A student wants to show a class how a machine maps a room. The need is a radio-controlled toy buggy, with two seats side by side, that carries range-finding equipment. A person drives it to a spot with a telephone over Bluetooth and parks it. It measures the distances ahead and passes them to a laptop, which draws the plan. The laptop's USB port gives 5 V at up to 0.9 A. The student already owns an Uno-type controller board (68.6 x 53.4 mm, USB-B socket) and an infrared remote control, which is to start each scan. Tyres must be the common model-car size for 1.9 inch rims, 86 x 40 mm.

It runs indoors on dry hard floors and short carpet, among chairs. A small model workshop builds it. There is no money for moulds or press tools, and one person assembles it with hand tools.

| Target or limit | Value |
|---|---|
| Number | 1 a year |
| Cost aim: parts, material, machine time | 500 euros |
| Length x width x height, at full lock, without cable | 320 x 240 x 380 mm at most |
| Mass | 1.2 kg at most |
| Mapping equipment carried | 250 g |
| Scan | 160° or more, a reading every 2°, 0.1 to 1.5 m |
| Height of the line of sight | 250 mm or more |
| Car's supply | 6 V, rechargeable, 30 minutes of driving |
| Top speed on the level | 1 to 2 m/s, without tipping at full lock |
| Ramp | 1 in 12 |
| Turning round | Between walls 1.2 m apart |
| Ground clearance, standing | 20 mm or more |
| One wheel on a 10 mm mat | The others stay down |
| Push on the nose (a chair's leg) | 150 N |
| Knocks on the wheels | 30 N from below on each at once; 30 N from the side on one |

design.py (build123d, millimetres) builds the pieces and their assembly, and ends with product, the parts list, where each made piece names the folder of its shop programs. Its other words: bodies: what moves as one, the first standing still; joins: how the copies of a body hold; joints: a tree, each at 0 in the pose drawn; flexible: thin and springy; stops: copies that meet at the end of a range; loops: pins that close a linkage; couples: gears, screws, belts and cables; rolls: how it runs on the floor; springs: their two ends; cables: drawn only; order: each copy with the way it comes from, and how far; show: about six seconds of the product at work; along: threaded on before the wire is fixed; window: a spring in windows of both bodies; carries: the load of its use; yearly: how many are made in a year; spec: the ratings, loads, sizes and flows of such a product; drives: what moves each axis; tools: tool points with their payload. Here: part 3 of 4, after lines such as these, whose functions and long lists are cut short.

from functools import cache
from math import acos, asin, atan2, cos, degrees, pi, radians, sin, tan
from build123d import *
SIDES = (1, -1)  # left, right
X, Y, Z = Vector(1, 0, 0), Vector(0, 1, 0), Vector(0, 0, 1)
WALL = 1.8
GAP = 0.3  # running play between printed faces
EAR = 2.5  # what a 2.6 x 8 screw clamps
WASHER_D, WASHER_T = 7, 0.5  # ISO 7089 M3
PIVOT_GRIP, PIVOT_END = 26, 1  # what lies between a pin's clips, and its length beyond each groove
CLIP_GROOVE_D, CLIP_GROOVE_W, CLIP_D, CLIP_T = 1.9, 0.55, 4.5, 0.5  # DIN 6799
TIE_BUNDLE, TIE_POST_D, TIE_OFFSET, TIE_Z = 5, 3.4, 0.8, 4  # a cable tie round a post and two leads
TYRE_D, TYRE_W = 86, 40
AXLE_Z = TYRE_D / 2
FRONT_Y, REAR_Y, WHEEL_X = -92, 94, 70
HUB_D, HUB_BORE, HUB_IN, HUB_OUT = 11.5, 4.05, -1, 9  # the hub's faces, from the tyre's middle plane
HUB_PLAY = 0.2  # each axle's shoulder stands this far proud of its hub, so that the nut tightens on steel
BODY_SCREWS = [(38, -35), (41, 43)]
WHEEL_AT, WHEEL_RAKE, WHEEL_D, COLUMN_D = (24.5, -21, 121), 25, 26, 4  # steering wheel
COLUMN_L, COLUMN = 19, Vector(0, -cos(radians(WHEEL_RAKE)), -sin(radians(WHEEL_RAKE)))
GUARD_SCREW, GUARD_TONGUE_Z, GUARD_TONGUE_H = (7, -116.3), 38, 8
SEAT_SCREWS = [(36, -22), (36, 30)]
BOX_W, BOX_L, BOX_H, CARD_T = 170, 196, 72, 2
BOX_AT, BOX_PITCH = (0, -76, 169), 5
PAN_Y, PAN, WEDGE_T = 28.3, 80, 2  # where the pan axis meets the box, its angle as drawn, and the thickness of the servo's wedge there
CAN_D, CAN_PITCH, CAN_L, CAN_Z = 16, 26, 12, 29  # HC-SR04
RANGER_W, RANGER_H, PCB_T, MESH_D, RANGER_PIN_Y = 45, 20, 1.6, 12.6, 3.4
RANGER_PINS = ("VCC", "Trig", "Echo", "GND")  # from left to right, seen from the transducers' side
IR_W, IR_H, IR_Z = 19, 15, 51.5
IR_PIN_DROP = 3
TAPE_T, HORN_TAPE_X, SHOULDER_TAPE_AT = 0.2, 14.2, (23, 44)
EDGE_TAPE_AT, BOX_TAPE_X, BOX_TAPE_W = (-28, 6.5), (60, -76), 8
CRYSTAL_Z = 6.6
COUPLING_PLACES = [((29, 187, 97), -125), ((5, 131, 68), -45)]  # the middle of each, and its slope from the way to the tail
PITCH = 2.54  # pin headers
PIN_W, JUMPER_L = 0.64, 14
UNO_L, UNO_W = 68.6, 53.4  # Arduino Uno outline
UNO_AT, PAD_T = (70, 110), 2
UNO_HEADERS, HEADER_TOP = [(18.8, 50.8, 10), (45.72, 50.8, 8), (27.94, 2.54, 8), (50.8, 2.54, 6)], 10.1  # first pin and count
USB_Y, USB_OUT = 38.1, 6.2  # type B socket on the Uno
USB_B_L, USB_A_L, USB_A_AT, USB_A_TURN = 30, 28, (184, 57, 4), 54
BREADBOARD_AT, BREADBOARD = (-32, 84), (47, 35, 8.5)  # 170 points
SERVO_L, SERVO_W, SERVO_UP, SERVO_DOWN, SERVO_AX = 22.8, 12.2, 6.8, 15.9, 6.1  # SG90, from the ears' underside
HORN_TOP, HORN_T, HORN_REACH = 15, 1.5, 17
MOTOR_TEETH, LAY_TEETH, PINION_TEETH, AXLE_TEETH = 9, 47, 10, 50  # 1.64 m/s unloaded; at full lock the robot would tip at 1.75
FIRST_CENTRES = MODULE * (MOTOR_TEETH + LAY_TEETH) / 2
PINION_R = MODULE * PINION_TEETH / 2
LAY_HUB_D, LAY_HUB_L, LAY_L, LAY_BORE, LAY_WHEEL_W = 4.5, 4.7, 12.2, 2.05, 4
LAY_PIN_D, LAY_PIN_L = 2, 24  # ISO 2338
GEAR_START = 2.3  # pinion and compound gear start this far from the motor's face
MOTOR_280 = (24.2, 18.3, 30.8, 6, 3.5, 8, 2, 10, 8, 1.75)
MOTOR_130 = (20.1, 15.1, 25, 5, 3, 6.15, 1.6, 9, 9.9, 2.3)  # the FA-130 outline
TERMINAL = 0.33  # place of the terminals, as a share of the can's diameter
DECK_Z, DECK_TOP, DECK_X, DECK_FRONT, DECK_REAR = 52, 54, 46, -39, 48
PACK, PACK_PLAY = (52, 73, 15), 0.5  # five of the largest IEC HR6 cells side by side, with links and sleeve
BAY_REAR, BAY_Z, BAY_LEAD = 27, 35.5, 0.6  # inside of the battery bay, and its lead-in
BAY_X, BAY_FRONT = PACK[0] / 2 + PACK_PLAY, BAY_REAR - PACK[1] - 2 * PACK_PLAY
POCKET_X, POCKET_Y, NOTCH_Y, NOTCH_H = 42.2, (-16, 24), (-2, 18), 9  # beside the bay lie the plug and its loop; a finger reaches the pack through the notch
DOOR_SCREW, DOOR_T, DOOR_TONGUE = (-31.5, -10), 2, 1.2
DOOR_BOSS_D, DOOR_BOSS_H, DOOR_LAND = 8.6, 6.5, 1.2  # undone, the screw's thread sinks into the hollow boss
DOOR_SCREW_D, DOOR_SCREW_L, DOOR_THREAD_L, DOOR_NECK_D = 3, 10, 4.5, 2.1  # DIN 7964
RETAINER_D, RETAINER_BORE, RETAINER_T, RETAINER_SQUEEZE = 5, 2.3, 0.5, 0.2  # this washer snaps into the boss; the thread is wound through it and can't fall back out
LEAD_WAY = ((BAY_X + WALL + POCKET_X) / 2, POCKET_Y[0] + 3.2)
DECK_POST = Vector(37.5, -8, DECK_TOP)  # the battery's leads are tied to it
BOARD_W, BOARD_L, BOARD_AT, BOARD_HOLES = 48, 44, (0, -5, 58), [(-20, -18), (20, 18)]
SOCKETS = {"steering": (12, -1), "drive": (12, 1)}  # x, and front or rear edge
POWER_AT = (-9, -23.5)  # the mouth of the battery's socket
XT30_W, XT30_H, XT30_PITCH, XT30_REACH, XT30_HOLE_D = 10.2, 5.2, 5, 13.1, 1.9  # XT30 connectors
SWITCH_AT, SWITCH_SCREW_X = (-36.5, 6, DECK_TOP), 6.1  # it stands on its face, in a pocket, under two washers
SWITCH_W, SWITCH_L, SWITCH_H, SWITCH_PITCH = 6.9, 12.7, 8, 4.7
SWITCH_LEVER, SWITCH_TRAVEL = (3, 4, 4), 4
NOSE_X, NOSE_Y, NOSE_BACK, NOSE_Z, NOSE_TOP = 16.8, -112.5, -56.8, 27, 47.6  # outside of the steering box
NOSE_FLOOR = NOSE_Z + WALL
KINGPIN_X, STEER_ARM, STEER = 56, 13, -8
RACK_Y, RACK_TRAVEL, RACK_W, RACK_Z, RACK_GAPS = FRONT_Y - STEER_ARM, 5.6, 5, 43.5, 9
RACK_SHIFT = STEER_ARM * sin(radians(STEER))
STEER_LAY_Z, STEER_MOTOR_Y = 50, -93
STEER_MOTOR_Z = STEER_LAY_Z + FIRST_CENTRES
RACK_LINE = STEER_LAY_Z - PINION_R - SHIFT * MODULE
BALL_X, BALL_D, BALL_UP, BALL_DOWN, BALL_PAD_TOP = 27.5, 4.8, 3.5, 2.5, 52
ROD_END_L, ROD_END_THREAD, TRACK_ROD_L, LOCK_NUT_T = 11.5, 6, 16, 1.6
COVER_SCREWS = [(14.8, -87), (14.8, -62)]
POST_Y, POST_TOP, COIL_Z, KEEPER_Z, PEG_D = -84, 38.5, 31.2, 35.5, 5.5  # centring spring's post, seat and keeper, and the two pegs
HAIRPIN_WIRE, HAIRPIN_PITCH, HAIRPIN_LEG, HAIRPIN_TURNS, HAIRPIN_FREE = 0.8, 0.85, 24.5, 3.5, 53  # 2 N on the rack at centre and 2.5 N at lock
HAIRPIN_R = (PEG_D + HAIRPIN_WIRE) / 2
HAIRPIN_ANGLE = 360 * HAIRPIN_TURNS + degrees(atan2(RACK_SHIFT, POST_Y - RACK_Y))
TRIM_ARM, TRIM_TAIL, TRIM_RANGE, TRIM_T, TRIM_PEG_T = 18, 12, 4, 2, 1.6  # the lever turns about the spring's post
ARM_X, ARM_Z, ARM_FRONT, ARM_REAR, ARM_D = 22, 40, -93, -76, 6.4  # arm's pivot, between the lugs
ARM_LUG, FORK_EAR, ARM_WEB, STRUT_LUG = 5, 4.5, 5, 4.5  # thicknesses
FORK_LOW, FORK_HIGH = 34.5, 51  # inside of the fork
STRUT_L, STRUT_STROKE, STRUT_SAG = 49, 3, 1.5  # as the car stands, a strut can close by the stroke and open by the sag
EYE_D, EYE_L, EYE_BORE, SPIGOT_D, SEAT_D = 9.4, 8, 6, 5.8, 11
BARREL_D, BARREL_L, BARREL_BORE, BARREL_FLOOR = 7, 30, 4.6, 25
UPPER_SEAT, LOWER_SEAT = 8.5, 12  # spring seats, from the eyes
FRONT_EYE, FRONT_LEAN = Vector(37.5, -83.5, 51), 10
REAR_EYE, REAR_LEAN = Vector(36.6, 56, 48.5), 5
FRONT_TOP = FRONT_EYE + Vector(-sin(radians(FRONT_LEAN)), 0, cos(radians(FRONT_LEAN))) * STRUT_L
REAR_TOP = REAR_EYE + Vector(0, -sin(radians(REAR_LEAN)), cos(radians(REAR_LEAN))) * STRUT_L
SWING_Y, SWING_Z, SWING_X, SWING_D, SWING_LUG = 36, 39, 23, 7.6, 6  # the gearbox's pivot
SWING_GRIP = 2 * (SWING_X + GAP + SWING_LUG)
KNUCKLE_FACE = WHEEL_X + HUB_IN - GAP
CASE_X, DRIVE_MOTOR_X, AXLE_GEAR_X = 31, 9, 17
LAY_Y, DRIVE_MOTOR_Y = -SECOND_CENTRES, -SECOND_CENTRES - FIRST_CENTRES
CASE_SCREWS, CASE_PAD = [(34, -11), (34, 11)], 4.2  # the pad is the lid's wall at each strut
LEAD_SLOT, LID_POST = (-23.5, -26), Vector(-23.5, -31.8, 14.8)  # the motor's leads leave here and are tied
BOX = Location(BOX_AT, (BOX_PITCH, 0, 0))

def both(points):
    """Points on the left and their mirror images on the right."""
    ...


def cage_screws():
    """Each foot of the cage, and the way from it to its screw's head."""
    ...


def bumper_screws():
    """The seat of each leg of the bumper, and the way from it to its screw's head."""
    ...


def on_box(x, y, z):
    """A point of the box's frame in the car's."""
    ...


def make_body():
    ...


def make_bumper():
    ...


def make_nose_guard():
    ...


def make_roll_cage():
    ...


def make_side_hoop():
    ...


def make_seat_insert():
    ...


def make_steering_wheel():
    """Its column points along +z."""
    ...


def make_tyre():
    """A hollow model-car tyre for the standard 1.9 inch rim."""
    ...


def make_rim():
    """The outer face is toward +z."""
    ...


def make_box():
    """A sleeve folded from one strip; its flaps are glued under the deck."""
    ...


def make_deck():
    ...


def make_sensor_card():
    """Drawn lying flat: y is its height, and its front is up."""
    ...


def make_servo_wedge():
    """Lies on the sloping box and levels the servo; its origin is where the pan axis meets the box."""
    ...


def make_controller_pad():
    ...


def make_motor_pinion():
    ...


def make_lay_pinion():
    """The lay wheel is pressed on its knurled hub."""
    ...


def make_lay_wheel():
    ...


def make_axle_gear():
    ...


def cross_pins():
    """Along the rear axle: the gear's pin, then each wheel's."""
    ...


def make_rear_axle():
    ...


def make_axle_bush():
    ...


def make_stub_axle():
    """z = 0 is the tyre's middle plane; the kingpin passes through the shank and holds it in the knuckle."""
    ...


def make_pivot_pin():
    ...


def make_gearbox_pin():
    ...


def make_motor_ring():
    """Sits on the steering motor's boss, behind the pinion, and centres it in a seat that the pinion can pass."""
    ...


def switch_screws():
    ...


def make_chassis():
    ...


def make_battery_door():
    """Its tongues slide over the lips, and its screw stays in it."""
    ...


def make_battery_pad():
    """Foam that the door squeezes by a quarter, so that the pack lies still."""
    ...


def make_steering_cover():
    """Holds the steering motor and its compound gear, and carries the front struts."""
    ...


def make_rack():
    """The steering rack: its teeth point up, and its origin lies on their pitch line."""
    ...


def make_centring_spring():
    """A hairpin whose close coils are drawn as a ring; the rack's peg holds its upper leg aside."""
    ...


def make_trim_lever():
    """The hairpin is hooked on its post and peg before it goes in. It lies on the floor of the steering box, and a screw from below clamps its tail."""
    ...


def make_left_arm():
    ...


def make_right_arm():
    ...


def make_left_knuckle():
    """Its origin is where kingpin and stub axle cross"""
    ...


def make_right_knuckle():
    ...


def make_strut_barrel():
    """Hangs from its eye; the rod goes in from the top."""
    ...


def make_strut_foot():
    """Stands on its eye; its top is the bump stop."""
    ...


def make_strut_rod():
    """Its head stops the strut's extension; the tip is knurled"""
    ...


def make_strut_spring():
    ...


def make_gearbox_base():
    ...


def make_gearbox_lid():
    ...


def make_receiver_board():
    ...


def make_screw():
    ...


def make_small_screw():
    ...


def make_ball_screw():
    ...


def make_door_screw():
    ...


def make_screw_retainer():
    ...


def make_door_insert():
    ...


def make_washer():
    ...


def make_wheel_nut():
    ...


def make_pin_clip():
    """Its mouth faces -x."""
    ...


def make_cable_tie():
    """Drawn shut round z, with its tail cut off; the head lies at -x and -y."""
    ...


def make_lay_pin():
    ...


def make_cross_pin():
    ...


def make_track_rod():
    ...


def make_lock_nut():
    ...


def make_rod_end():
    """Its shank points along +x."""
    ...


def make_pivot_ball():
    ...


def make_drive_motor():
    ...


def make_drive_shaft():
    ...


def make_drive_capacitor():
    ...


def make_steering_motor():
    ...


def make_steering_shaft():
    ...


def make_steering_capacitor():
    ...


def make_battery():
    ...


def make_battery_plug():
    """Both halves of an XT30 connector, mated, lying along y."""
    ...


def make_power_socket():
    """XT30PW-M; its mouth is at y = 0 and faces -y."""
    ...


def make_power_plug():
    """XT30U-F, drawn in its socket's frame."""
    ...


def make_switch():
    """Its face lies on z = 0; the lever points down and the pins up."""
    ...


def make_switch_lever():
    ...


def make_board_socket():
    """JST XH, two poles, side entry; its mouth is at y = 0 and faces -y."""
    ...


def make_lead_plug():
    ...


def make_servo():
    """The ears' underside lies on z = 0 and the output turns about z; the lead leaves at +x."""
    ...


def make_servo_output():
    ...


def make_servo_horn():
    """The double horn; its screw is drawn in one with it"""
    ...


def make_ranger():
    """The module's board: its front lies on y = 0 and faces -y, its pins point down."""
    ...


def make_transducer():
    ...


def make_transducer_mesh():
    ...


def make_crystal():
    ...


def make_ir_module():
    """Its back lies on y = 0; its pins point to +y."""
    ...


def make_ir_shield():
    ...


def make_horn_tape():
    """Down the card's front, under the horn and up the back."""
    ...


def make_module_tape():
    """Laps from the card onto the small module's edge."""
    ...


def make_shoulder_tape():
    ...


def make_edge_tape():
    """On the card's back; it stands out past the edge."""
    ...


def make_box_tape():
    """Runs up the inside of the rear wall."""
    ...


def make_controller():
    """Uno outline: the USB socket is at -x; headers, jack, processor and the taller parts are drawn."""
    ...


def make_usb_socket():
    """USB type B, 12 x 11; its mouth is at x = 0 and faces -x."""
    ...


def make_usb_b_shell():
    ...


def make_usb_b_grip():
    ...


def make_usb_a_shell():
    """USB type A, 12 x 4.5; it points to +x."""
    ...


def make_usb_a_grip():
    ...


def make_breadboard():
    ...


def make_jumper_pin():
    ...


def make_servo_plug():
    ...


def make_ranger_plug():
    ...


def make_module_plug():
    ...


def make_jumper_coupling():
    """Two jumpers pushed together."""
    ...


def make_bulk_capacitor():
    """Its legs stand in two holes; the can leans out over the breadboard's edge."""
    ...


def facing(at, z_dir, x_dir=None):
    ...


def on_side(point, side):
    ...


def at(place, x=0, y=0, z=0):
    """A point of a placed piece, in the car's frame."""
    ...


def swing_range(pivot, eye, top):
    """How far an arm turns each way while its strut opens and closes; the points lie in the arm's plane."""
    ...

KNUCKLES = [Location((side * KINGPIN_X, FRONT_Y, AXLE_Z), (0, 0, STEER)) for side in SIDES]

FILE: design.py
WHEELS = [knuckle * Location((side * (WHEEL_X - KINGPIN_X), 0, 0), (0, side * 90, 0)) for side, knuckle in zip(SIDES, KNUCKLES)]
WHEELS += [Location((side * WHEEL_X, REAR_Y, AXLE_Z), (180 / AXLE_TEETH, side * 90, 0)) for side in SIDES]
# Each nut is tight on its axle's shoulder and squeezes no nylon; a rear hub lies between its washer and its drive pin
WHEEL_WASHERS = [wheel * Pos(0, 0, HUB_OUT + HUB_PLAY) for wheel in WHEELS]
INNER_BALLS = [Vector(side * BALL_X + RACK_SHIFT, RACK_Y, RACK_Z - BALL_UP) for side in SIDES]
OUTER_BALLS = [at(knuckle, 0, -STEER_ARM, RACK_Z - BALL_UP - AXLE_Z) for knuckle in KNUCKLES]
BALLS = [(a, (b - a).normalized()) for pair in zip(INNER_BALLS, OUTER_BALLS) for a, b in (pair, pair[::-1])]  # centre, way to the other ball
# Struts: upper eye, lower eye, way to the screws
STRUTS = [(on_side(FRONT_TOP, side), on_side(FRONT_EYE, side), -Y) for side in SIDES] + [(on_side(REAR_TOP, side), on_side(REAR_EYE, side), side * X) for side in SIDES]
STRUT_TOPS = [facing(top, top - eye, way) for top, eye, way in STRUTS]
ARM_RANGE = swing_range(Vector(ARM_X, FRONT_EYE.Y, ARM_Z), FRONT_EYE, FRONT_TOP)
REAR_RANGE = swing_range(Vector(REAR_EYE.X, SWING_Y, SWING_Z), REAR_EYE, REAR_TOP)

GEARBOX = Pos(0, REAR_Y, AXLE_Z)
AXLE = facing((0, REAR_Y, AXLE_Z), X, Y) * Rot(0, 0, 180 / AXLE_TEETH)
DRIVE_MOTOR = facing((DRIVE_MOTOR_X, REAR_Y + DRIVE_MOTOR_Y, AXLE_Z), X, Y)
STEER_MOTOR = facing((0, STEER_MOTOR_Y, STEER_MOTOR_Z), -Y, X)
GEAR_TRAINS = [DRIVE_MOTOR, STEER_MOTOR * Rot(0, 0, -90)]  # x points from the motor to the compound gear
LAYS = [train * Pos(FIRST_CENTRES, 0, GEAR_START) for train in GEAR_TRAINS]
LAY_TURNS = [0, degrees(RACK_SHIFT / PINION_R)]
LAY_PINS = [facing((CASE_X - 0.2, REAR_Y + LAY_Y, AXLE_Z), -X), facing((0, NOSE_Y + 0.2, STEER_LAY_Z), Y)]
HAIRPIN = Pos(0, POST_Y, COIL_Z + HAIRPIN_WIRE / 2 + 0.05)
# One leg bears on the trim lever's peg and the other on the rack's
HAIRPIN_TIPS = [at(HAIRPIN, HAIRPIN_R, -TRIM_ARM), at(HAIRPIN * Rot(0, 0, HAIRPIN_ANGLE), HAIRPIN_R, HAIRPIN_LEG, HAIRPIN_PITCH * HAIRPIN_ANGLE / 360)]
BOARD = Pos(*BOARD_AT)
BOARD_SOCKETS = {name: BOARD * Location((x, edge * BOARD_L / 2, PCB_T), (0, 0, 90 + 90 * edge)) for name, (x, edge) in SOCKETS.items()}
POWER_SOCKET = BOARD * Pos(*POWER_AT, PCB_T)
SWITCH = Pos(*SWITCH_AT)
BATTERY = Pos(0, (BAY_FRONT + BAY_REAR) / 2, BAY_Z + PACK[2] / 2)
BATTERY_PLUG = Pos(LEAD_WAY[0], sum(POCKET_Y) / 2 + 2, BAY_Z + XT30_H / 2)
TIES = [Location(DECK_POST + (0, -TIE_OFFSET, TIE_Z), (0, 0, 180)), GEARBOX * Location(LID_POST + (0, TIE_OFFSET, TIE_Z), (0, 0, 90))]

UNO = BOX * Location((*UNO_AT, 2 * CARD_T + PAD_T), (0, 0, 180))
USB = UNO * Pos(-USB_OUT, USB_Y, PCB_T + 5.5)
USB_A = Location(USB_A_AT, (0, 0, USB_A_TURN))
BREAD = BOX * Pos(*BREADBOARD_AT, 2 * CARD_T)
WEDGE = BOX * Pos(0, PAN_Y, BOX_H)
SERVO = WEDGE * Location((0, 0, WEDGE_T), (-BOX_PITCH, 0, 0)) * Location((0, 0, SERVO_DOWN), (0, 0, 90))  # level
HORN = SERVO * Rot(0, 0, PAN - 90)
HEAD = HORN * Pos(0, 0, HORN_TOP)  # on the pan axis, under the card, which faces -y
RANGER = HEAD * Pos(0, CARD_T / 2, CAN_Z)
CANS = [RANGER * Location((side * CAN_PITCH / 2, 0, 0), (90, 0, 0)) for side in SIDES]
RANGER_PLUG = RANGER * Location((0, RANGER_PIN_Y, -RANGER_H / 2), (0, 180, 0))
IR_MODULE = HEAD * Pos(0, -CARD_T / 2, IR_Z)
MODULE_PLUG = IR_MODULE * Location((0, 0, -IR_PIN_DROP), (-90, 0, 0))
COUPLINGS = [BOX * Location(middle, (slope - 90, 0, 0)) for middle, slope in COUPLING_PLACES]


def header_pin(header, number):
    x, y, _ = UNO_HEADERS[header]
    return UNO * Pos(x + number * PITCH, y, HEADER_TOP)


def bread_hole(column, row):
    return BREAD * Pos(column * PITCH, -(1.5 + row) * PITCH, BREADBOARD[2])


# Breadboard columns: -1 is ground, 0 is 5 V, 1 is the servo's signal
JUMPERS = {"D9": header_pin(0, 8), "D7": header_pin(1, 0), "D6": header_pin(1, 1), "D2": header_pin(1, 5), "5V": header_pin(2, 4), "GND": header_pin(2, 5),
           "ground in": bread_hole(-1, 2), "supply in": bread_hole(0, 2), "signal in": bread_hole(1, 2),
           "ranger ground": bread_hole(-1, 1), "ranger supply": bread_hole(0, 1), "module ground": bread_hole(-1, 0), "module supply": bread_hole(0, 0)}
SERVO_PLUG = bread_hole(0, 3)

# Screws by their job: where the head bears, and the way that it faces
SCREWS = {
    "gearbox": [((x, REAR_Y + y, AXLE_Z + EAR), Z) for x, y in both(CASE_SCREWS)],
    "cover": [((x, y, NOSE_TOP + EAR), Z) for x, y in both(COVER_SCREWS)],
    "guard": [((x, y, GUARD_TONGUE_Z - EAR), -Z) for x, y in both([GUARD_SCREW])],
    "seats": [((x, y, DECK_Z), -Z) for x, y in both(SEAT_SCREWS)],
    "body": [((x, y, DECK_Z), -Z) for x, y in both(BODY_SCREWS)],
    "bumper": [(seat + way * EAR, way) for seat, way in bumper_screws()],
    "cage": [(foot + way * EAR, way) for foot, way in cage_screws()],
}
# Washers under screws, by their job: where each lies, and the way that it faces
WASHERS = {
    "trim": [(Vector(0, POST_Y + TRIM_TAIL, NOSE_Z), -Z)],
    "switch": [(seat, Z) for seat in switch_screws()],
    "struts": [(eye + way * (EYE_L / 2 + GAP), way) for *eyes, way in STRUTS for eye in eyes],
}
SCREWS |= {job: [(seat + way * WASHER_T, way) for seat, way in seats] for job, seats in WASHERS.items()}
# Pins of the arms, the kingpins and the gearbox: z is the way that each comes from, and x the way that its clips come from
PIVOTS = [facing((side * ARM_X, ARM_FRONT - ARM_LUG + PIVOT_GRIP / 2, ARM_Z), -Y, -Z) for side in SIDES]
PIVOTS += [knuckle * facing((0, 0, FORK_LOW - FORK_EAR + PIVOT_GRIP / 2 - AXLE_Z), Z, side * X) for side, knuckle in zip(SIDES, KNUCKLES)]
SWING = facing((0, SWING_Y, SWING_Z), X, -Z)
PINS = [(f"Pivot pin-{n}", place, PIVOT_GRIP) for n, place in enumerate(PIVOTS, 1)] + [("Gearbox pin-1", SWING, SWING_GRIP)]
CLIPS = [place * Pos(0, 0, (end * (grip + GAP + CLIP_GROOVE_W) - CLIP_T) / 2) for _, place, grip in PINS for end in SIDES]


if __name__ == "__main__":
    tyre, rim, stub, bush = make_tyre(), make_rim(), make_stub_axle(), make_axle_bush()
    pinion, lay_pinion, lay_wheel, lay_pin = make_motor_pinion(), make_lay_pinion(), make_lay_wheel(), make_lay_pin()
    barrel, foot, strut_rod, spring = make_strut_barrel(), make_strut_foot(), make_strut_rod(), make_strut_spring()
    track_rod, rod_end, ball, pivot_pin = make_track_rod(), make_rod_end(), make_pivot_ball(), make_pivot_pin()
    lock_nut, wheel_nut, washer, clip, cross_pin, tie = make_lock_nut(), make_wheel_nut(), make_washer(), make_pin_clip(), make_cross_pin(), make_cable_tie()
    screw, small_screw, ball_screw = make_screw(), make_small_screw(), make_ball_screw()
    socket, plug, jumper, coupling, box_tape = make_board_socket(), make_lead_plug(), make_jumper_pin(), make_jumper_coupling(), make_box_tape()
    can, mesh, horn_tape, module_tape = make_transducer(), make_transducer_mesh(), make_horn_tape(), make_module_tape()
    assembly = Compound(children=[
        Pos() * make_chassis(),  # Chassis-1
        Pos() * make_body(),  # Body-1
        Pos() * make_bumper(),  # Bumper-1
        Pos() * make_nose_guard(),  # Nose guard-1
        Pos() * make_roll_cage(),  # Roll cage-1
        Pos() * make_side_hoop(),  # Side hoop-1
        Pos() * make_seat_insert(),  # Seat insert-1
        facing(WHEEL_AT, COLUMN, X) * make_steering_wheel(),  # Steering wheel-1
        *[place * tyre for place in WHEELS],  # Tyre
        *[place * rim for place in WHEELS],  # Rim
        *[place * stub for place in WHEELS[:2]],  # Stub axle
        *[place * Pos(0, 0, WASHER_T) * wheel_nut for place in WHEEL_WASHERS],  # Wheel nut
        Pos() * make_left_arm(),  # Left arm-1
        Pos() * make_right_arm(),  # Right arm-1
        KNUCKLES[0] * make_left_knuckle(),  # Left knuckle-1
        KNUCKLES[1] * make_right_knuckle(),  # Right knuckle-1
        *[place * pivot_pin for place in PIVOTS],  # Pivot pin
        SWING * make_gearbox_pin(),  # Gearbox pin-1
        *[place * clip for place in CLIPS],  # Pin clip
        *[place * barrel for place in STRUT_TOPS],  # Strut barrel
        *[place * Pos(0, 0, -STRUT_L) * foot for place in STRUT_TOPS],  # Strut foot
        *[place * Pos(0, 0, STRUT_SAG - BARREL_FLOOR) * strut_rod for place in STRUT_TOPS],  # Strut rod
        *[place * Pos(0, 0, LOWER_SEAT - STRUT_L) * spring for place in STRUT_TOPS],  # Strut spring
        Pos() * make_steering_cover(),  # Steering cover-1
        Pos(RACK_SHIFT, RACK_Y, RACK_LINE) * make_rack(),  # Rack-1
        HAIRPIN * make_centring_spring(),  # Centring spring-1
        Pos(0, POST_Y, NOSE_FLOOR) * make_trim_lever(),  # Trim lever-1
        *[facing(centre, Z, way) * rod_end for centre, way in BALLS],  # Rod end
        *[facing(centre + way * ROD_END_L, way) * lock_nut for centre, way in BALLS],  # Lock nut
        *[Pos(centre) * ball for centre, _ in BALLS],  # Pivot ball
        *[facing((a + b) / 2 + (b - a).normalized() * TRACK_ROD_L / 2, b - a) * track_rod for a, b in zip(INNER_BALLS, OUTER_BALLS)],  # Track rod
        STEER_MOTOR * make_steering_motor(),  # Steering motor-1
        STEER_MOTOR * make_steering_shaft(),  # Steering shaft-1
        STEER_MOTOR * make_steering_capacitor(),  # Steering capacitor-1
        STEER_MOTOR * make_motor_ring(),  # Motor ring-1
        DRIVE_MOTOR * make_drive_motor(),  # Drive motor-1
        DRIVE_MOTOR * make_drive_shaft(),  # Drive shaft-1
        DRIVE_MOTOR * make_drive_capacitor(),  # Drive capacitor-1
        *[train * Pos(0, 0, GEAR_START) * pinion for train in GEAR_TRAINS],  # Motor pinion
        *[lay * Rot(0, 0, turn) * lay_pinion for lay, turn in zip(LAYS, LAY_TURNS)],  # Lay pinion
        *[lay * Pos(0, 0, LAY_HUB_L - LAY_WHEEL_W) * lay_wheel for lay in LAYS],  # Lay wheel
        *[place * lay_pin for place in LAY_PINS],  # Lay pin
        GEARBOX * make_gearbox_base(),  # Gearbox base-1
        GEARBOX * make_gearbox_lid(),  # Gearbox lid-1
        AXLE * make_rear_axle(),  # Rear axle-1
        AXLE * Pos(0, 0, AXLE_GEAR_X) * make_axle_gear(),  # Axle gear-1
        *[AXLE * Location((0, 0, z), (90, 0, 0)) * cross_pin for z in cross_pins()],  # Cross pin
        *[facing((side * KNUCKLE_FACE, REAR_Y, AXLE_Z), -side * X) * bush for side in SIDES],  # Axle bush
        BATTERY * make_battery(),  # Battery-1
        Pos(0, BATTERY.position.Y, DECK_Z - PAD_T) * make_battery_pad(),  # Battery pad-1
        BATTERY_PLUG * make_battery_plug(),  # Battery plug-1
        Pos() * make_battery_door(),  # Battery door-1
        facing((*DOOR_SCREW, BAY_Z), -Z) * make_door_insert(),  # Door insert-1
        facing((*DOOR_SCREW, BAY_Z - DOOR_BOSS_H), -Z) * make_door_screw(),  # Door screw-1
        Pos(*DOOR_SCREW, BAY_Z - DOOR_BOSS_H + DOOR_LAND) * make_screw_retainer(),  # Screw retainer-1
        *[place * tie for place in TIES],  # Cable tie
        SWITCH * make_switch(),  # Switch-1
        SWITCH * Pos(0, -SWITCH_TRAVEL / 2, 0) * make_switch_lever(),  # Switch lever-1
        BOARD * make_receiver_board(),  # Receiver board-1
        POWER_SOCKET * make_power_socket(),  # Power socket-1
        POWER_SOCKET * make_power_plug(),  # Power plug-1
        *[place * socket for place in BOARD_SOCKETS.values()],  # Board socket
        *[place * plug for place in BOARD_SOCKETS.values()],  # Lead plug
        *[facing(seat, way) * screw for group in SCREWS.values() for seat, way in group],  # Screw
        *[place * washer for place in [facing(seat, way) for group in WASHERS.values() for seat, way in group] + WHEEL_WASHERS],  # Washer
        *[BOARD * Pos(x, y, PCB_T) * small_screw for x, y in BOARD_HOLES],  # Small screw
        *[facing(centre - Z * BALL_DOWN, -Z) * ball_screw for centre, _ in BALLS],  # Ball screw
        BOX * make_box(),  # Box-1
        BOX * Pos(0, BOX_L / 2, CARD_T) * make_deck(),  # Deck-1
        UNO * Pos(UNO_L / 2, UNO_W / 2, -PAD_T) * make_controller_pad(),  # Controller pad-1
        UNO * make_controller(),  # Controller-1
        USB * make_usb_socket(),  # USB socket-1
        USB * make_usb_b_shell(),  # USB B shell-1
        USB * make_usb_b_grip(),  # USB B grip-1
        USB_A * make_usb_a_shell(),  # USB A shell-1
        USB_A * make_usb_a_grip(),  # USB A grip-1
        BREAD * make_breadboard(),  # Breadboard-1
        bread_hole(-0.5, 4) * make_bulk_capacitor(),  # Bulk capacitor-1
        *[place * jumper for place in JUMPERS.values()],  # Jumper pin
        SERVO_PLUG * make_servo_plug(),  # Servo plug-1
        *[place * coupling for place in COUPLINGS],  # Jumper coupling
        WEDGE * make_servo_wedge(),  # Servo wedge-1
        SERVO * make_servo(),  # Servo-1
        HORN * make_servo_output(),  # Servo output-1
        HORN * make_servo_horn(),  # Servo horn-1
        HEAD * Location((0, CARD_T / 2, 0), (90, 0, 0)) * make_sensor_card(),  # Sensor card-1
        RANGER * make_ranger(),  # Ranger-1
        *[place * can for place in CANS],  # Transducer
        *[place * mesh for place in CANS],  # Transducer mesh
        RANGER * Location((0, 0, CRYSTAL_Z), (90, 0, 0)) * make_crystal(),  # Crystal-1
        RANGER_PLUG * make_ranger_plug(),  # Ranger plug-1
        IR_MODULE * make_ir_module(),  # Infrared module-1
        IR_MODULE * make_ir_shield(),  # Infrared shield-1
        MODULE_PLUG * make_module_plug(),  # Module plug-1
        *[HEAD * facing((side * HORN_TAPE_X, 0, 0), X, Y) * horn_tape for side in SIDES],  # Horn tape
        *[IR_MODULE * Location((-side * IR_W / 2, 0, 0), (0, 90 - side * 90, 0)) * module_tape for side in SIDES],  # Module tape
        HEAD * Pos(SHOULDER_TAPE_AT[0], -CARD_T / 2, SHOULDER_TAPE_AT[1]) * make_shoulder_tape(),  # Shoulder tape-1
        HEAD * Pos(EDGE_TAPE_AT[0], CARD_T / 2, EDGE_TAPE_AT[1]) * make_edge_tape(),  # Edge tape-1
        *[BOX * Pos(x, BOX_L - CARD_T, BOX_H / 2) * box_tape for x in BOX_TAPE_X],  # Box tape
    ])


# ---------------------------------------------------------------- the product

def made(name, material, finish, **more):
    return {name: {"folder": name.lower().replace(" ", "_"), "material": material, "finish": finish, **more}}


def bought(name, what, material, finish, grams, **more):
    return {name: {"bought": what, "material": material, "finish": finish, "grams": grams, **more}}


def copies(name, count):
    return [f"{name}-{k + 1}" for k in range(count)]


def for_job(piece, table, job):
    jobs = [name for name, group in table.items() for _ in group]
    return [f"{piece}-{k + 1}" for k, name in enumerate(jobs) if name == job]


def screws(job):
    return for_job("Screw", SCREWS, job)


def washers(job):
    return for_job("Washer", {**WASHERS, "wheels": WHEEL_WASHERS}, job)


def lower_eye(n):
    """The screw and washer at the foot of a strut."""
    return [screws("struts")[2 * n - 1], washers("struts")[2 * n - 1]]


def wheel_nut_of(n):
    return [washers("wheels")[n - 1], f"Wheel nut-{n}"]


def pin_and_clips(n):
    return [PINS[n - 1][0], f"Pin clip-{2 * n - 1}", f"Pin clip-{2 * n}"]


def xyz(vector):
    return [round(v, 4) for v in Vector(vector)]


def way_of(place, way=Z):
    """A direction of a placed piece, in the car's frame."""
    return at(place, *way) - place.position

def hinge(name, on, moves, point, axis, **more):
    return {"name": name, "type": "hinge", "on": on, "moves": moves, "at": xyz(point), "axis": xyz(axis), **more}


def put(names, way=None, travel=30, **more):
    step = {"put": [names] if isinstance(names, str) else names, **more}
    return step if way is None else {**step, "from": xyz(way), "travel": travel}


def group(name, *steps):
    return {"group": name, "steps": list(steps)}


def pinning(n):
    """A pivot pin goes in, then a clip goes on each end."""
    (pin, *clips), (_, place, grip) = pin_and_clips(n), PINS[n - 1]
    return put(pin, way_of(place), grip + 6), put(clips, way_of(place, X), 10)


def cable(d, finish, *points):
    """Each point is (body, place) or (body, place, direction); without a direction the cable runs on toward the next."""
    places = [Vector(p[1]) for p in points]
    ways = [Vector(p[2]) if len(p) > 2 else (places[k + 1] - places[k]).normalized() + (places[k] - places[k - 1]).normalized() for k, p in enumerate(points)]
    return {"d": d, "finish": finish, "through": [[p[0], xyz(place), xyz(way.normalized())] for p, place, way in zip(points, places, ways)]}


def leaves(body, place, x=0, z=0, y=0, way=Z):
    return body, at(place, x, y, z), way_of(place, way)


def enters(body, place, x=0, z=0, y=0, way=Z):
    return body, at(place, x, y, z), -way_of(place, way)


def via(*points):
    return [("frame", p) for p in points]


def via_box(*points):
    return [("frame", on_box(*p)) for p in points]


def to_jumper(name):
    return enters("frame", JUMPERS[name], z=JUMPER_L)


def from_jumper(name):
    return leaves("frame", JUMPERS[name], z=JUMPER_L)


def from_ranger(pin):
    """A lead leaves the plug under the pin of that name and turns to the rear."""
    x, end = (RANGER_PINS.index(pin) - 1.5) * PITCH, -RANGER_H / 2 - JUMPER_L
    return leaves("head", RANGER, x, end, RANGER_PIN_Y, -Z), leaves("head", RANGER, x, end - 6.5, RANGER_PIN_Y + 6.5, Y)


def to_board(socket, pole):
    return enters("frame", BOARD_SOCKETS[socket], 1.25 * pole, 3, -2, -Y)


def to_power(pole):
    return enters("frame", POWER_SOCKET, pole * XT30_PITCH / 2, XT30_H / 2, -7, -Y)


def at_battery_plug(end, pole):
    return leaves("frame", BATTERY_PLUG, pole * XT30_PITCH / 2, y=10 * end, way=end * Y)


def tied(body, tie, side, across_by):
    """A lead runs up through a cable tie, on one side of its post."""
    return [(body, tie.position + (across_by, side * 1.65, z), Z) for z in (-3, 2)]


def terminal(body, place, motor, pole, way):
    return body, at(place, pole * TERMINAL * motor[0], motor[0] / 20 if way == Y else 0, -motor[2] - motor[4] + (0.8 if way == Y else 0)), way_of(place, way)


BLACK, BLUE, CARDBOARD, YELLOW = "#18181a plastic", "#1f78e0 paint", "#a88c62 card", "#e8c020 plastic"
RED_WIRE, BLACK_WIRE, WHITE_WIRE, ORANGE_WIRE, BROWN_WIRE = "#c0281e plastic", "black plastic", "white plastic", "#e07828 plastic", "#5c4a30 plastic"
DRIVE_MOTOR_NAME, STEERING_MOTOR_NAME = "small brushed DC motor 280, 6 V, 9500 rpm, knurled shaft", "small brushed DC motor 130, 6 V, 12500 rpm, knurled shaft"
SERVO_NAME, RANGER_NAME, IR_NAME = "hobby servo micro 9 g SG90, plastic gears, 5 V, 0.18 N m", "ultrasonic ranging module HC-SR04, 5 V 15 mA", "infrared receiver module, 5 V 2 mA"
UNO_NAME, SWITCH_NAME, ROD_END_NAME = "Uno R3 controller board, 5 V", "slide switch SPDT, 12.7 x 6.9, 4 mm travel, lever 4, 3 A", "rod end M2 with 4.8 mm pivot ball"
USB_A_NAME, USB_B_NAME, TAPE_NAME = "USB plug, USB-A, moulded on a 4.4 mm cable", "USB plug, USB-B, moulded on a 4.4 mm cable", "PVC insulating tape"
CORNERS = ["left front", "right front", "left rear", "right rear"]
HANDS = list(zip(SIDES, ("left", "right"), (1, 2)))
DRIVE_RATIO = LAY_TEETH / MOTOR_TEETH * AXLE_TEETH / PINION_TEETH
RACK_RATIO = LAY_TEETH / MOTOR_TEETH / PINION_R  # radians of the motor for each mm of the rack
GEARING = 0.8  # efficiency of two spur stages
SAG = 0.78  # what cells, fuses, bridges and leads leave of a motor's stall current
BOX_UP = way_of(BOX)
HEAD_FRONT = way_of(HEAD, -Y)
JUMPER_NAMES = copies("Jumper pin", len(JUMPERS))

product = {
    "name": "RC car mapping robot",
    "yearly": 1,  # a hand-built project
    "pieces": {
        **{k: v for name in ("Chassis", "Nose guard", "Roll cage", "Seat insert", "Rim", "Left arm", "Right arm", "Left knuckle", "Right knuckle", "Strut barrel", "Strut foot",
                             "Steering cover", "Rack", "Trim lever", "Gearbox base", "Gearbox lid", "Battery door", "Servo wedge") for k, v in made(name, "PA12", BLACK).items()},
        **made("Body", "PA12", "#0c0c0e gloss paint"),
        **made("Bumper", "PA12", BLUE),
        **made("Side hoop", "PA12", BLUE),
        **made("Steering wheel", "PA12", BLUE),
        **made("Stub axle", "free-cutting steel 11SMnPb30", "blackened steel"),
        **made("Rear axle", "alloy steel 42CrMo4", "blackened steel"),
        **made("Pivot pin", "free-cutting steel 11SMnPb30", "blackened steel"),
        **made("Gearbox pin", "free-cutting steel 11SMnPb30", "blackened steel"),
        **made("Strut rod", "free-cutting steel 11SMnPb30", "blackened steel"),
        **made("Strut spring", "spring steel", BLUE),
        **made("Centring spring", "spring steel", "blackened steel", flexible=True),
        **made("Motor pinion", "brass C360", "brass"),
        **made("Lay pinion", "brass C360", "brass"),
        **made("Motor ring", "brass C360", "brass"),
        **made("Lay wheel", "acetal (POM)", "white plastic"),
        **made("Axle gear", "acetal (POM)", "white plastic"),
        **made("Axle bush", "acetal (POM)", "white plastic"),
        **made("Receiver board", "FR4", "green"),
        **made("Box", "card", "#eeeef2 card", inside="#aaa498 card"),
        **made("Deck", "card", CARDBOARD),
        **made("Sensor card", "card", CARDBOARD),
        **made("Controller pad", "foam", "white foam"),
        **made("Battery pad", "foam", "white foam"),
        "Screw": {"bought": "TAPPING 2.6x8"},
        "Small screw": {"bought": "TAPPING 2.2x6.5"},
        "Ball screw": {"bought": "TAPPING 2.2x13"},
        "Door insert": {"bought": "INSERT M3x4"},
        "Washer": {"bought": "ISO7089 M3", "finish": "blackened steel"},
        "Wheel nut": {"bought": "ISO10511 M3", "finish": "blackened steel"},
        "Pin clip": {"bought": "DIN6799 1.9", "flexible": True},
        "Lay pin": {"bought": f"ISO2338 {LAY_PIN_D}x{LAY_PIN_L}"},
        "Lock nut": {"bought": "ISO4032 M2"},
        "Track rod": {"bought": f"ROD M2x{TRACK_ROD_L}"},
        **bought("Tyre", f"model-car tyre for 1.9 inch rims, {TYRE_D} x {TYRE_W}, hollow, block tread", "rubber NR", "black rubber", 48),
        **bought("Cable tie", "cable tie 2.5 x 100, nylon, 80 N", "pa66", "black plastic", 0.1, flexible=True),
        **bought("Door screw", f"captive pan head screw DIN 7964 M3 x {DOOR_SCREW_L}, necked shank", "steel", "zinc steel", 0.6,
                 threads=[{"male": True, "d": DOOR_SCREW_D, "pitch": 0.5, "from": [0, 0, DOOR_THREAD_L - DOOR_SCREW_L], "to": [0, 0, -DOOR_SCREW_L]}]),
        **bought("Screw retainer", f"nylon retaining washer for captive M3 screws, {RETAINER_BORE} x {RETAINER_D} x {RETAINER_T}", "pa66", "white plastic", 0.01, flexible=True),
        **bought("Cross pin", "slotted spring pin ISO 8752 1.5 x 8, heavy duty, 1.58 kN", "spring steel", "oiled spring steel", 0.07, flexible=True),
        **bought("Rod end", ROD_END_NAME, "pa6", "black plastic", 0.2, threads=[{"male": False, "d": 2, "pitch": 0.4, "from": [ROD_END_L, 0, 0], "to": [ROD_END_L - ROD_END_THREAD, 0, 0]}]),
        **bought("Pivot ball", ROD_END_NAME, "brass", "nickel", 0.4),
        **bought("Drive motor", DRIVE_MOTOR_NAME, "steel", "zinc steel", 41.5),
        **bought("Drive shaft", DRIVE_MOTOR_NAME, "steel", "steel", 0.3),
        **bought("Steering motor", STEERING_MOTOR_NAME, "steel", "zinc steel", 16.6),
        **bought("Steering shaft", STEERING_MOTOR_NAME, "steel", "steel", 0.3),
        **bought("Drive capacitor", "ceramic disc capacitor 100 nF 50 V, legs bent to 16 mm", "ceramic, tinned copper", "#c8843c plastic", 0.1),
        **bought("Steering capacitor", "ceramic disc capacitor 100 nF 50 V, legs bent to 13 mm", "ceramic, tinned copper", "#c8843c plastic", 0.1),
        **bought("Battery", "NiMH battery pack, 5 cells, 6 V 700 mAh, with 4.2 A resettable strap fuse and leads", "steel in pvc sleeve", "#2f7d46 plastic", 95),
        **bought("Battery plug", "XT30 connector pair, mated, 15 A", "pa6, gilt brass", YELLOW, 1.6),
        **bought("Power socket", "XT30PW-M board socket, 15 A", "pa6, gilt brass", YELLOW, 1),
        **bought("Power plug", "XT30U-F plug, 15 A", "pa6, gilt brass", YELLOW, 0.8),
        **bought("Switch", SWITCH_NAME, "zinc steel", "zinc steel", 1.5),
        **bought("Switch lever", SWITCH_NAME, "pom", "black plastic", 0.3),
        **bought("Board socket", "JST XH socket, 2 poles, side entry, 3 A", "pa6, tinned brass", "white plastic", 0.3),
        **bought("Lead plug", "JST XH plug, 2 poles, 3 A", "pa6", "white plastic", 0.2),
        **bought("Controller", UNO_NAME, "FR4", "#1c1e22 plastic", 22),
        **bought("USB socket", UNO_NAME, "steel", "nickel", 3),
        **bought("USB B shell", USB_B_NAME, "steel", "nickel", 1.5),
        **bought("USB B grip", USB_B_NAME, "pvc", "#6f8fc0 plastic", 4),
        **bought("USB A shell", USB_A_NAME, "steel", "nickel", 1.3),
        **bought("USB A grip", USB_A_NAME, "pvc", "#6f8fc0 plastic", 4),
        **bought("Breadboard", "mini breadboard, 170 points in contact strips of five, self-adhesive", "ABS, phosphor bronze contacts", "white plastic", 13),
        **bought("Bulk capacitor", "electrolytic capacitor 470 uF 10 V", "aluminium", "black plastic", 0.6),
        **bought("Jumper pin", "jumper wire end, male, 2.54 mm", "pbt, tinned brass", "black plastic", 0.15),
        **bought("Servo plug", "servo plug on a 3-pin header, 2.54 mm", "pbt, tinned brass", "black plastic", 0.5),
        **bought("Ranger plug", "jumper wire plug, female, 4 poles, 2.54 mm", "pbt, tinned brass", "black plastic", 0.5),
        **bought("Module plug", "jumper wire plug, female, 3 poles, 2.54 mm", "pbt, tinned brass", "black plastic", 0.4),
        **bought("Jumper coupling", "jumper wire plug and socket, mated, 2.54 mm", "pbt, tinned brass", "black plastic", 0.3),
        **bought("Servo", SERVO_NAME, "PC", "#1f3fb4 plastic", 8.3),
        **bought("Servo output", SERVO_NAME, "pom", "white plastic", 0.3),
        **bought("Servo horn", SERVO_NAME, "pa6", "white plastic", 0.4),
        **bought("Ranger", RANGER_NAME, "FR4", "#1b3358 plastic", 4),
        **bought("Transducer", RANGER_NAME, "aluminium", "aluminium", 2),
        **bought("Transducer mesh", RANGER_NAME, "steel", "black plastic", 0.1),
        **bought("Crystal", RANGER_NAME, "steel", "nickel", 0.4),
        **bought("Infrared module", IR_NAME, "FR4", "#26262c plastic", 1),
        **bought("Infrared shield", IR_NAME, "steel", "nickel", 0.8),
        **bought("Horn tape", f"{TAPE_NAME}, 17 x 35", "PVC", "black plastic", 0.15, flexible=True),
        **bought("Module tape", f"{TAPE_NAME}, 15 x 12", "PVC", "black plastic", 0.05, flexible=True),
        **bought("Shoulder tape", f"{TAPE_NAME}, 9 x 7", "PVC", "black plastic", 0.02, flexible=True),
        **bought("Edge tape", f"{TAPE_NAME}, 13 x 8", "PVC", "black plastic", 0.03, flexible=True),
        **bought("Box tape", f"{TAPE_NAME}, white, 8 x 62", "PVC", "white plastic", 0.13, flexible=True),
    },
    "bodies": {
        "frame": ["Chassis-1"],
        "head": ["Servo output-1", "Servo horn-1", "Sensor card-1", "Ranger-1", "Crystal-1", "Ranger plug-1", "Infrared module-1", "Infrared shield-1", "Module plug-1", "Shoulder tape-1", "Edge tape-1",
                 *[copy for name in ("Transducer", "Transducer mesh", "Horn tape", "Module tape") for copy in copies(name, 2)]],
        "rack": ["Rack-1", "Pivot ball-1", "Pivot ball-3", "Ball screw-1", "Ball screw-3"],
        "steering gear": ["Lay pinion-2", "Lay wheel-2"],
        "steering rotor": ["Steering shaft-1", "Motor pinion-2"],
        "trim lever": ["Trim lever-1", *screws("trim"), *washers("trim")],
        "switch lever": ["Switch lever-1"],
        "gearbox": ["Gearbox base-1", "Gearbox lid-1", "Drive motor-1", "Drive capacitor-1", "Lay pin-1", "Axle bush-1", "Axle bush-2", "Cable tie-2", *lower_eye(3), *lower_eye(4), *screws("gearbox")],
        "rear axle": ["Rear axle-1", "Axle gear-1", *copies("Cross pin", 3), "Rim-3", "Rim-4", "Tyre-3", "Tyre-4", *wheel_nut_of(3), *wheel_nut_of(4)],
        "drive gear": ["Lay pinion-1", "Lay wheel-1"],
        "drive rotor": ["Drive shaft-1", "Motor pinion-1"],
        **{f"{hand} arm": [f"{hand.title()} arm-1", *lower_eye(n)] for _, hand, n in HANDS},
        **{f"{hand} knuckle": [f"{hand.title()} knuckle-1", f"Stub axle-{n}", *wheel_nut_of(n), *pin_and_clips(n + 2), f"Pivot ball-{2 * n}", f"Ball screw-{2 * n}"] for _, hand, n in HANDS},
        **{f"{hand} wheel": [f"Rim-{n}", f"Tyre-{n}"] for _, hand, n in HANDS},
        **{f"{hand} track rod": [f"Track rod-{n}", *[f"{name}-{k}" for name in ("Rod end", "Lock nut") for k in (2 * n - 1, 2 * n)]] for _, hand, n in HANDS},
        **{f"{corner} barrel": [f"Strut barrel-{n}"] for n, corner in enumerate(CORNERS, 1)},
        **{f"{corner} foot": [f"Strut foot-{n}", f"Strut rod-{n}"] for n, corner in enumerate(CORNERS, 1)},
    },
    "joins": [
        *[[f"Tyre-{n}", f"Rim-{n}", "glue"] for n in range(1, 5)],
        *[[f"Strut rod-{n}", f"Strut foot-{n}", "press"] for n in range(1, 5)],
        *[[clip, pin, "snap"] for pin, *clips in map(pin_and_clips, range(1, len(PINS) + 1)) for clip in clips],
        *[[f"Lay wheel-{n}", f"Lay pinion-{n}", "press"] for n in (1, 2)],
        ["Motor pinion-1", "Drive shaft-1", "press"], ["Motor pinion-2", "Steering shaft-1", "press"],
        *[[pin, "Rear axle-1", "press"] for pin in copies("Cross pin", 3)], ["Cross pin-1", "Axle gear-1", "press"],
        ["Door insert-1", "Chassis-1", "press"],  # it is melted in with a hot iron
        ["Screw retainer-1", "Battery door-1", "snap"],
        ["Cable tie-1", "Chassis-1", "tie"], ["Cable tie-2", "Gearbox lid-1", "tie"],
        ["Drive capacitor-1", "Drive motor-1", "solder"], ["Steering capacitor-1", "Steering motor-1", "solder"],
        *[[name, "Receiver board-1", "solder"] for name in ("Power socket-1", *copies("Board socket", 2))], ["USB socket-1", "Controller-1", "solder"],
        ["Steering wheel-1", "Body-1", "glue"], ["Deck-1", "Roll cage-1", "glue"], ["Box-1", "Deck-1", "glue"], ["Servo wedge-1", "Box-1", "glue"], ["Servo-1", "Servo wedge-1", "glue"],
        ["Sensor card-1", "Servo horn-1", "glue"], ["Ranger-1", "Sensor card-1", "glue"], ["Infrared module-1", "Sensor card-1", "glue"],
        # Tapes, pads and breadboard stick by their own adhesive and peel off again
        *[[name, "Sensor card-1", "glue"] for name in (*copies("Horn tape", 2), *copies("Module tape", 2), "Shoulder tape-1", "Edge tape-1")],
        *[[name, "Box-1", "glue"] for name in copies("Box tape", 2)],
        ["Controller pad-1", "Deck-1", "glue"], ["Controller-1", "Controller pad-1", "glue"], ["Breadboard-1", "Deck-1", "glue"], ["Battery pad-1", "Chassis-1", "glue"],
        # Plugs and pins are held by sprung contacts and pull out by hand
        ["Power plug-1", "Power socket-1", "press"], *[[f"Lead plug-{n}", f"Board socket-{n}", "press"] for n in (1, 2)],
        ["USB B shell-1", "USB socket-1", "press"], ["Servo plug-1", "Breadboard-1", "press"], ["Bulk capacitor-1", "Breadboard-1", "press"],
        *[[name, "Controller-1" if k < 6 else "Breadboard-1", "press"] for k, name in enumerate(JUMPER_NAMES)],
        ["Ranger plug-1", "Ranger-1", "press"], ["Module plug-1", "Infrared module-1", "press"],
    ],
    "joints": [
        hinge("pan", "frame", "head", HEAD.position, Z, range=[-90 - PAN, 90 - PAN]),
        {"name": "steering", "type": "slide", "on": "frame", "moves": "rack", "at": [RACK_SHIFT, RACK_Y, RACK_LINE], "axis": [1, 0, 0], "range": [-RACK_TRAVEL - RACK_SHIFT, RACK_TRAVEL - RACK_SHIFT]},
        hinge("steering gear", "frame", "steering gear", LAYS[1].position, -Y),
        hinge("steering rotor", "frame", "steering rotor", STEER_MOTOR.position, -Y),
        hinge("trim", "frame", "trim lever", (0, POST_Y, NOSE_FLOOR - WALL / 2), Z, range=[-TRIM_RANGE, TRIM_RANGE], holds_by=[screws("trim")[0], "Chassis-1"]),
        {"name": "power", "type": "slide", "on": "frame", "moves": "switch lever", "at": list(SWITCH_AT), "axis": [0, 1, 0], "range": [0, SWITCH_TRAVEL]},
        hinge("rear suspension", "frame", "gearbox", (0, SWING_Y, SWING_Z), X, range=REAR_RANGE, holds_by="load", lifted=True),  # a wheel drops below its standing place only off the floor
        hinge("rear axle", "gearbox", "rear axle", AXLE.position, X),
        hinge("drive gear", "gearbox", "drive gear", LAYS[0].position, X),
        hinge("drive rotor", "gearbox", "drive rotor", DRIVE_MOTOR.position, X),
        *[joint for side, hand, n in HANDS for joint in (
            hinge(f"{hand} suspension", "frame", f"{hand} arm", (side * ARM_X, (ARM_FRONT + ARM_REAR) / 2, ARM_Z), -side * Y, range=ARM_RANGE, holds_by="load", lifted=True),
            hinge(f"{hand} kingpin", f"{hand} arm", f"{hand} knuckle", KNUCKLES[n - 1].position, Z),
            hinge(f"{hand} wheel", f"{hand} knuckle", f"{hand} wheel", at(WHEELS[n - 1], z=5), way_of(KNUCKLES[n - 1], X)),
            {"name": f"{hand} track rod", "type": "ball", "on": "rack", "moves": f"{hand} track rod", "at": xyz(INNER_BALLS[n - 1]), "axis": xyz(BALLS[2 * n - 2][1])})],
        *[joint for corner, (top, eye, way) in zip(CORNERS, STRUTS) for joint in (
            hinge(f"{corner} strut eye", "frame", f"{corner} barrel", top, way),
            {"name": f"{corner} strut", "type": "slide", "on": f"{corner} barrel", "moves": f"{corner} foot", "at": xyz(top + (eye - top) * ((BARREL_L - 2) / STRUT_L)), "axis": xyz((top - eye).normalized())})],
    ],
    "loops": [
        *[{"type": "ball", "between": [f"{hand} track rod", f"{hand} knuckle"], "at": xyz(OUTER_BALLS[n - 1]), "axis": [0, 0, 1]} for _, hand, n in HANDS],
        *[{"between": [f"{corner} foot", link], "at": xyz(eye), "axis": xyz(way)} for corner, link, (_, eye, way) in zip(CORNERS, ("left arm", "right arm", "gearbox", "gearbox"), STRUTS)],
    ],
    "stops": [
        *[{"joint": "steering", "at": side * RACK_TRAVEL - RACK_SHIFT, "between": ["Rack-1", "Chassis-1"]} for side in SIDES],
        *[{"joint": "trim", "at": side * TRIM_RANGE, "between": ["Trim lever-1", "Chassis-1"]} for side in SIDES],
        *[stop for n, (joint, droop, bump) in enumerate([("left suspension", *ARM_RANGE), ("right suspension", *ARM_RANGE), *2 * [("rear suspension", *REAR_RANGE)]], 1) for stop in (
            {"joint": joint, "at": droop, "between": [f"Strut rod-{n}", f"Strut barrel-{n}"]}, {"joint": joint, "at": bump, "between": [f"Strut foot-{n}", f"Strut barrel-{n}"]})],
    ],
    "couples": [
        {"follows": "drive gear", "drive": "rear axle", "ratio": -AXLE_TEETH / PINION_TEETH, "between": ["Lay pinion-1", "Axle gear-1"]},
        {"follows": "drive rotor", "drive": "drive gear", "ratio": -LAY_TEETH / MOTOR_TEETH, "between": ["Motor pinion-1", "Lay wheel-1"]},
        {"follows": "steering gear", "drive": "steering", "ratio": degrees(1 / PINION_R), "between": ["Lay pinion-2", "Rack-1"]},
        {"follows": "steering rotor", "drive": "steering gear", "ratio": -LAY_TEETH / MOTOR_TEETH, "between": ["Motor pinion-2", "Lay wheel-2"]},
    ],
    "springs": [{"copy": f"Strut spring-{n}", "from": [f"{corner} barrel", xyz(at(place, z=-UPPER_SEAT))], "to": [f"{corner} foot", xyz(at(place, z=LOWER_SEAT - STRUT_L))]}
                for n, (corner, place) in enumerate(zip(CORNERS, STRUT_TOPS), 1)]
    + [{"copy": "Centring spring-1", "from": ["trim lever", xyz(HAIRPIN_TIPS[0])], "to": ["rack", xyz(HAIRPIN_TIPS[1])], "window": True}],  # either leg is pushed, as the rack goes
    "rolls": {"along": [0, -1, 0], "wheels": [["left wheel", "Tyre-1"], ["right wheel", "Tyre-2"], ["rear axle", "Tyre-3"], ["rear axle", "Tyre-4"]], "driven_by": "rear axle"},
    # Motor torques at best efficiency and at stall, and free speeds, are those of the data sheets at 6 V
    "drives": [
        {"joint": "pan", "by": ["Servo-1", "Servo output-1"], "rated": 0.06, "peak": 0.18, "speed": 500},
        {"joint": "steering", "by": ["Steering motor-1", "Steering shaft-1"], "rated": round(0.7 * RACK_RATIO * GEARING, 2), "peak": round(3.6 * SAG * RACK_RATIO * GEARING, 1), "speed": 55},  # the speed is the mean from centre to lock, on the move
        {"joint": "rear axle", "by": ["Drive motor-1", "Drive shaft-1"], "rated": round(0.002 * DRIVE_RATIO * GEARING, 3), "peak": round(0.013 * SAG * DRIVE_RATIO * GEARING, 2), "speed": round(9500 * 6 / DRIVE_RATIO)},
    ],
    "tools": [{"on": "Ranger-1", "at": xyz(at(RANGER, y=-CAN_L)), "payload_kg": 0}],  # the scanner only looks; it carries nothing
    # Rail 6 V, 3 A with both motors stalled: battery with its strap fuse, XT30 plug, switch in the plus lead, socket J1, resettable fuse F1, 4 A. The switch stops both motors.
    #   Drive motor, 0.5 A running and 2.1 A at stall: bridge Q1 to Q6, resettable fuse F2, which holds 0.75 A and trips at 1.5, socket J3, red and black leads over the rear pivot.
    #     The throttle is pulsed, and the program, still to be written, must hold it to three quarters, or to two thirds while the wheels are turned; let go, the car coasts.
    #   Steering motor: resettable fuse F3, which holds 0.35 A and trips at 0.7, bridge Q7 to Q12, socket J2, red and black leads. Like every sprung toy steering it works over its rated force:
    #     0.8 A and 3.9 N for 0.3 s bring the rack to lock; then pulses of 55% hold it, with 0.45 A in the motor and 0.25 A in the fuse.
    #     That is 1.2 W and 40 K of warming for good, and it takes 3.5 N to turn the gears back.
    # Rail 3.3 V, 15 mA: diode D1 and regulator U2 on the board, for U1, a 2.4 GHz Bluetooth module with its own aerial. No wire joins car and box: a telephone is the handset
    # Rail 5 V, 0.3 A while it sweeps and 0.8 A as the servo starts: a computer's 0.9 A USB port, cable, controller, two jumpers, breadboard with 470 uF.
    #   Servo: its own three-core lead, signal from D9. Ranger, 15 mA: VCC white, Trig D7, Echo D6, GND black. Infrared module, 2 mA: D2.
    "cables": [
        cable(4.4, "#7fa3d6 plastic", leaves("frame", USB, -USB_B_L, way=-X),
              *via((115, -6, 185.5), (123, -6, 175), (128, 5, 151), (126, 20, 119), (117, 25, 97), (98, 6, 90), (77, -32, 93), (60, -54, 93), (46, -55, 82), (42, -49, 62), (41, -45, 40), (46, -38, 14),
                   (60, -26, 2.4), (77, -24, 2.4), (98, -37, 2.4), (116, -37, 2.4), (133, -18, 2.4), (150, 11, 2.6)), enters("frame", USB_A, -USB_A_L, way=-X)),
        *[cable(1.4, finish, at_battery_plug(-1, pole), ("frame", (33.5 + 2 * pole, -9, 42.5), (-0.3, 0, 1)), ("frame", (32.5 + pole, -3, 46.5), Y), ("frame", (32.5 + pole, 6 + pole, 43.5), (-0.2, 1, -0.4)),
                ("frame", (PACK[0] / 2 - 0.3, 12 + 1.5 * pole, 41.5), -X)) for finish, pole in ((RED_WIRE, 1), (BLACK_WIRE, -1))],
        # The car's leads lie in a loop, which lets the plug come 30 mm out of its pocket
        *[cable(1.4, finish, at_battery_plug(1, pole), ("frame", (36.6 + 2 * pole, 21.5, 42.8), (0.2, 0, 1)), ("frame", (38 + pole, 16, 47.5), -Y), ("frame", (37.5 + 0.8 * pole, -7.5, 46.5), -Y),
                ("frame", (37.5 + 0.8 * pole, -12, 51), Z), *tied("frame", TIES[0], -1, 0.75 * pole), *onward)
          for finish, pole, onward in ((RED_WIRE, 1, [("frame", (31, -11, 67.5), -X), *via((0, -14, 67), (-24, -14, 65), (-32.5, -6, 64)), ("frame", at(SWITCH, 0.9, 0, SWITCH_H + 2.4), Y)]),
                                       (BLACK_WIRE, -1, [*via((33, -14, 65), (28, -22, 63), (24, -36, 59), (12, -46, 57), (-3, -50, 57), (-11, -44, 60)), to_power(-1)]))],
        cable(1.4, RED_WIRE, ("frame", at(SWITCH, 0, -SWITCH_PITCH - 0.6, SWITCH_H + 2.4), -Y), *via((-34, -12, 66.5), (-27, -23, 67), (-21, -34, 66.5), (-15, -44, 69), (-8, -44, 65)), to_power(1)),
        *[cable(1.2, finish, terminal("frame", STEER_MOTOR, MOTOR_130, pole, -Z), *via((7 + 4 * pole, -48, 65)), to_board("steering", pole)) for finish, pole in ((RED_WIRE, 1), (BLACK_WIRE, -1))],
        *[cable(1.2, finish, terminal("gearbox", DRIVE_MOTOR, MOTOR_280, pole, Y), *inside, *tied("gearbox", TIES[1], 1, 0.65 * pole),
                *via((-20 + pole, 60.5 + pole, 74), (-10, 43 - 1.5 * pole, 67), (8 - pole, 32 - pole, 62.5)), to_board("drive", pole))
          for finish, pole, inside in ((RED_WIRE, 1, []), (BLACK_WIRE, -1, [("gearbox", at(GEARBOX, -25.3, DRIVE_MOTOR_Y + 0.5, 7.5), (0, 1, 0.1)), ("gearbox", at(GEARBOX, -24.4, -29.2, 13), Z)]))],
        *[cable(1.1, finish, leaves("frame", SERVO, SERVO_AX, 4 - SERVO_DOWN, -1.15 * pin, X), *via_box((1.3 * pin, 50, 82), (1.3 * pin, 72, 81), (-8 + 1.3 * pin, 90, 70), (-26 + 2 * pin, 80, 48)),
                enters("frame", SERVO_PLUG, pin * PITCH, JUMPER_L)) for finish, pin in ((BROWN_WIRE, -1), (RED_WIRE, 0), (ORANGE_WIRE, 1))],
        cable(1.3, BLACK_WIRE, *from_ranger("GND"), *via_box((-16, 48, 106), (0, 80, 108), (5, 108, 96)), enters("frame", COUPLINGS[1], z=-JUMPER_L, way=-Z)),
        cable(1.3, BLACK_WIRE, leaves("frame", COUPLINGS[1], z=JUMPER_L), *via_box((0, 148, 44), (-14, 136, 34), (-24, 110, 50), (-32, 84, 52)), to_jumper("ranger ground")),
        cable(1.3, BROWN_WIRE, *from_ranger("Echo"), *via_box((-17, 50, 111), (0, 71, 121), (8, 88, 131), (12, 99, 146), (17, 129, 150), (25, 172, 140), (29, 195, 123)), enters("frame", COUPLINGS[0], z=-JUMPER_L, way=-Z)),
        cable(1.3, BROWN_WIRE, leaves("frame", COUPLINGS[0], z=JUMPER_L), *via_box((27, 162, 72), (26, 125, 56), (22, 76, 52)), to_jumper("D6")),
        cable(1.3, BLACK_WIRE, *from_ranger("Trig"), *via_box((-20, 44, 99), (-6, 66, 94), (10, 88, 76), (22, 76, 57)), to_jumper("D7")),
        cable(1.3, WHITE_WIRE, *from_ranger("VCC"), *via_box((-21, 40, 92), (-6, 52, 88), (2, 62, 98), (4, 78, 99), (6, 93, 88), (2, 98, 68), (-22, 86, 52)), to_jumper("ranger supply")),
        *[cable(1.3, finish, leaves("head", MODULE_PLUG, pin * PITCH, JUMPER_L), ("head", at(MODULE_PLUG, pin * PITCH, 12, JUMPER_L + 7), -Z),
                *via_box((-25 + 2 * pin, 38, 118), (-25 + 2 * pin, 54, 98), (x, 72, 72), (x, 96, 62), (x, 106, 50), (x, 94, 42)), to_jumper(end))
          for finish, pin, x, end in ((BLACK_WIRE, -1, -30, "module ground"), (RED_WIRE, 0, -27, "module supply"), (BROWN_WIRE, 1, -10, "D2"))],
        cable(1.3, ORANGE_WIRE, from_jumper("D9"), *via_box((42, 66, 42), (55, 96, 34), (55, 111, 40), (50, 97, 51), (0, 72, 48)), to_jumper("signal in")),
        cable(1.3, BLACK_WIRE, from_jumper("GND"), *via_box((44, 104, 48), (55, 124, 44), (55, 150, 45), (46, 148, 55), (0, 112, 44)), to_jumper("ground in")),
        cable(1.3, WHITE_WIRE, from_jumper("5V"), *via_box((34, 100, 46), (8, 84, 43), (-20, 76, 42)), to_jumper("supply in")),
    ],
    "order": [
        *[group(f"{name} motor", put([f"{name.title()} motor-1", f"{name.title()} shaft-1"]), *[put(part, way_of(place), 12) for part in parts], put(f"{name.title()} capacitor-1", Z, 15))
          for name, place, parts in (("drive", DRIVE_MOTOR, ["Motor pinion-1"]), ("steering", STEER_MOTOR, ["Motor ring-1", "Motor pinion-2"]))],
        group("drive gear", put("Lay pinion-1"), put("Lay wheel-1", -X, 10)),
        group("steering gear", put("Lay pinion-2"), put("Lay wheel-2", Y, 10)),
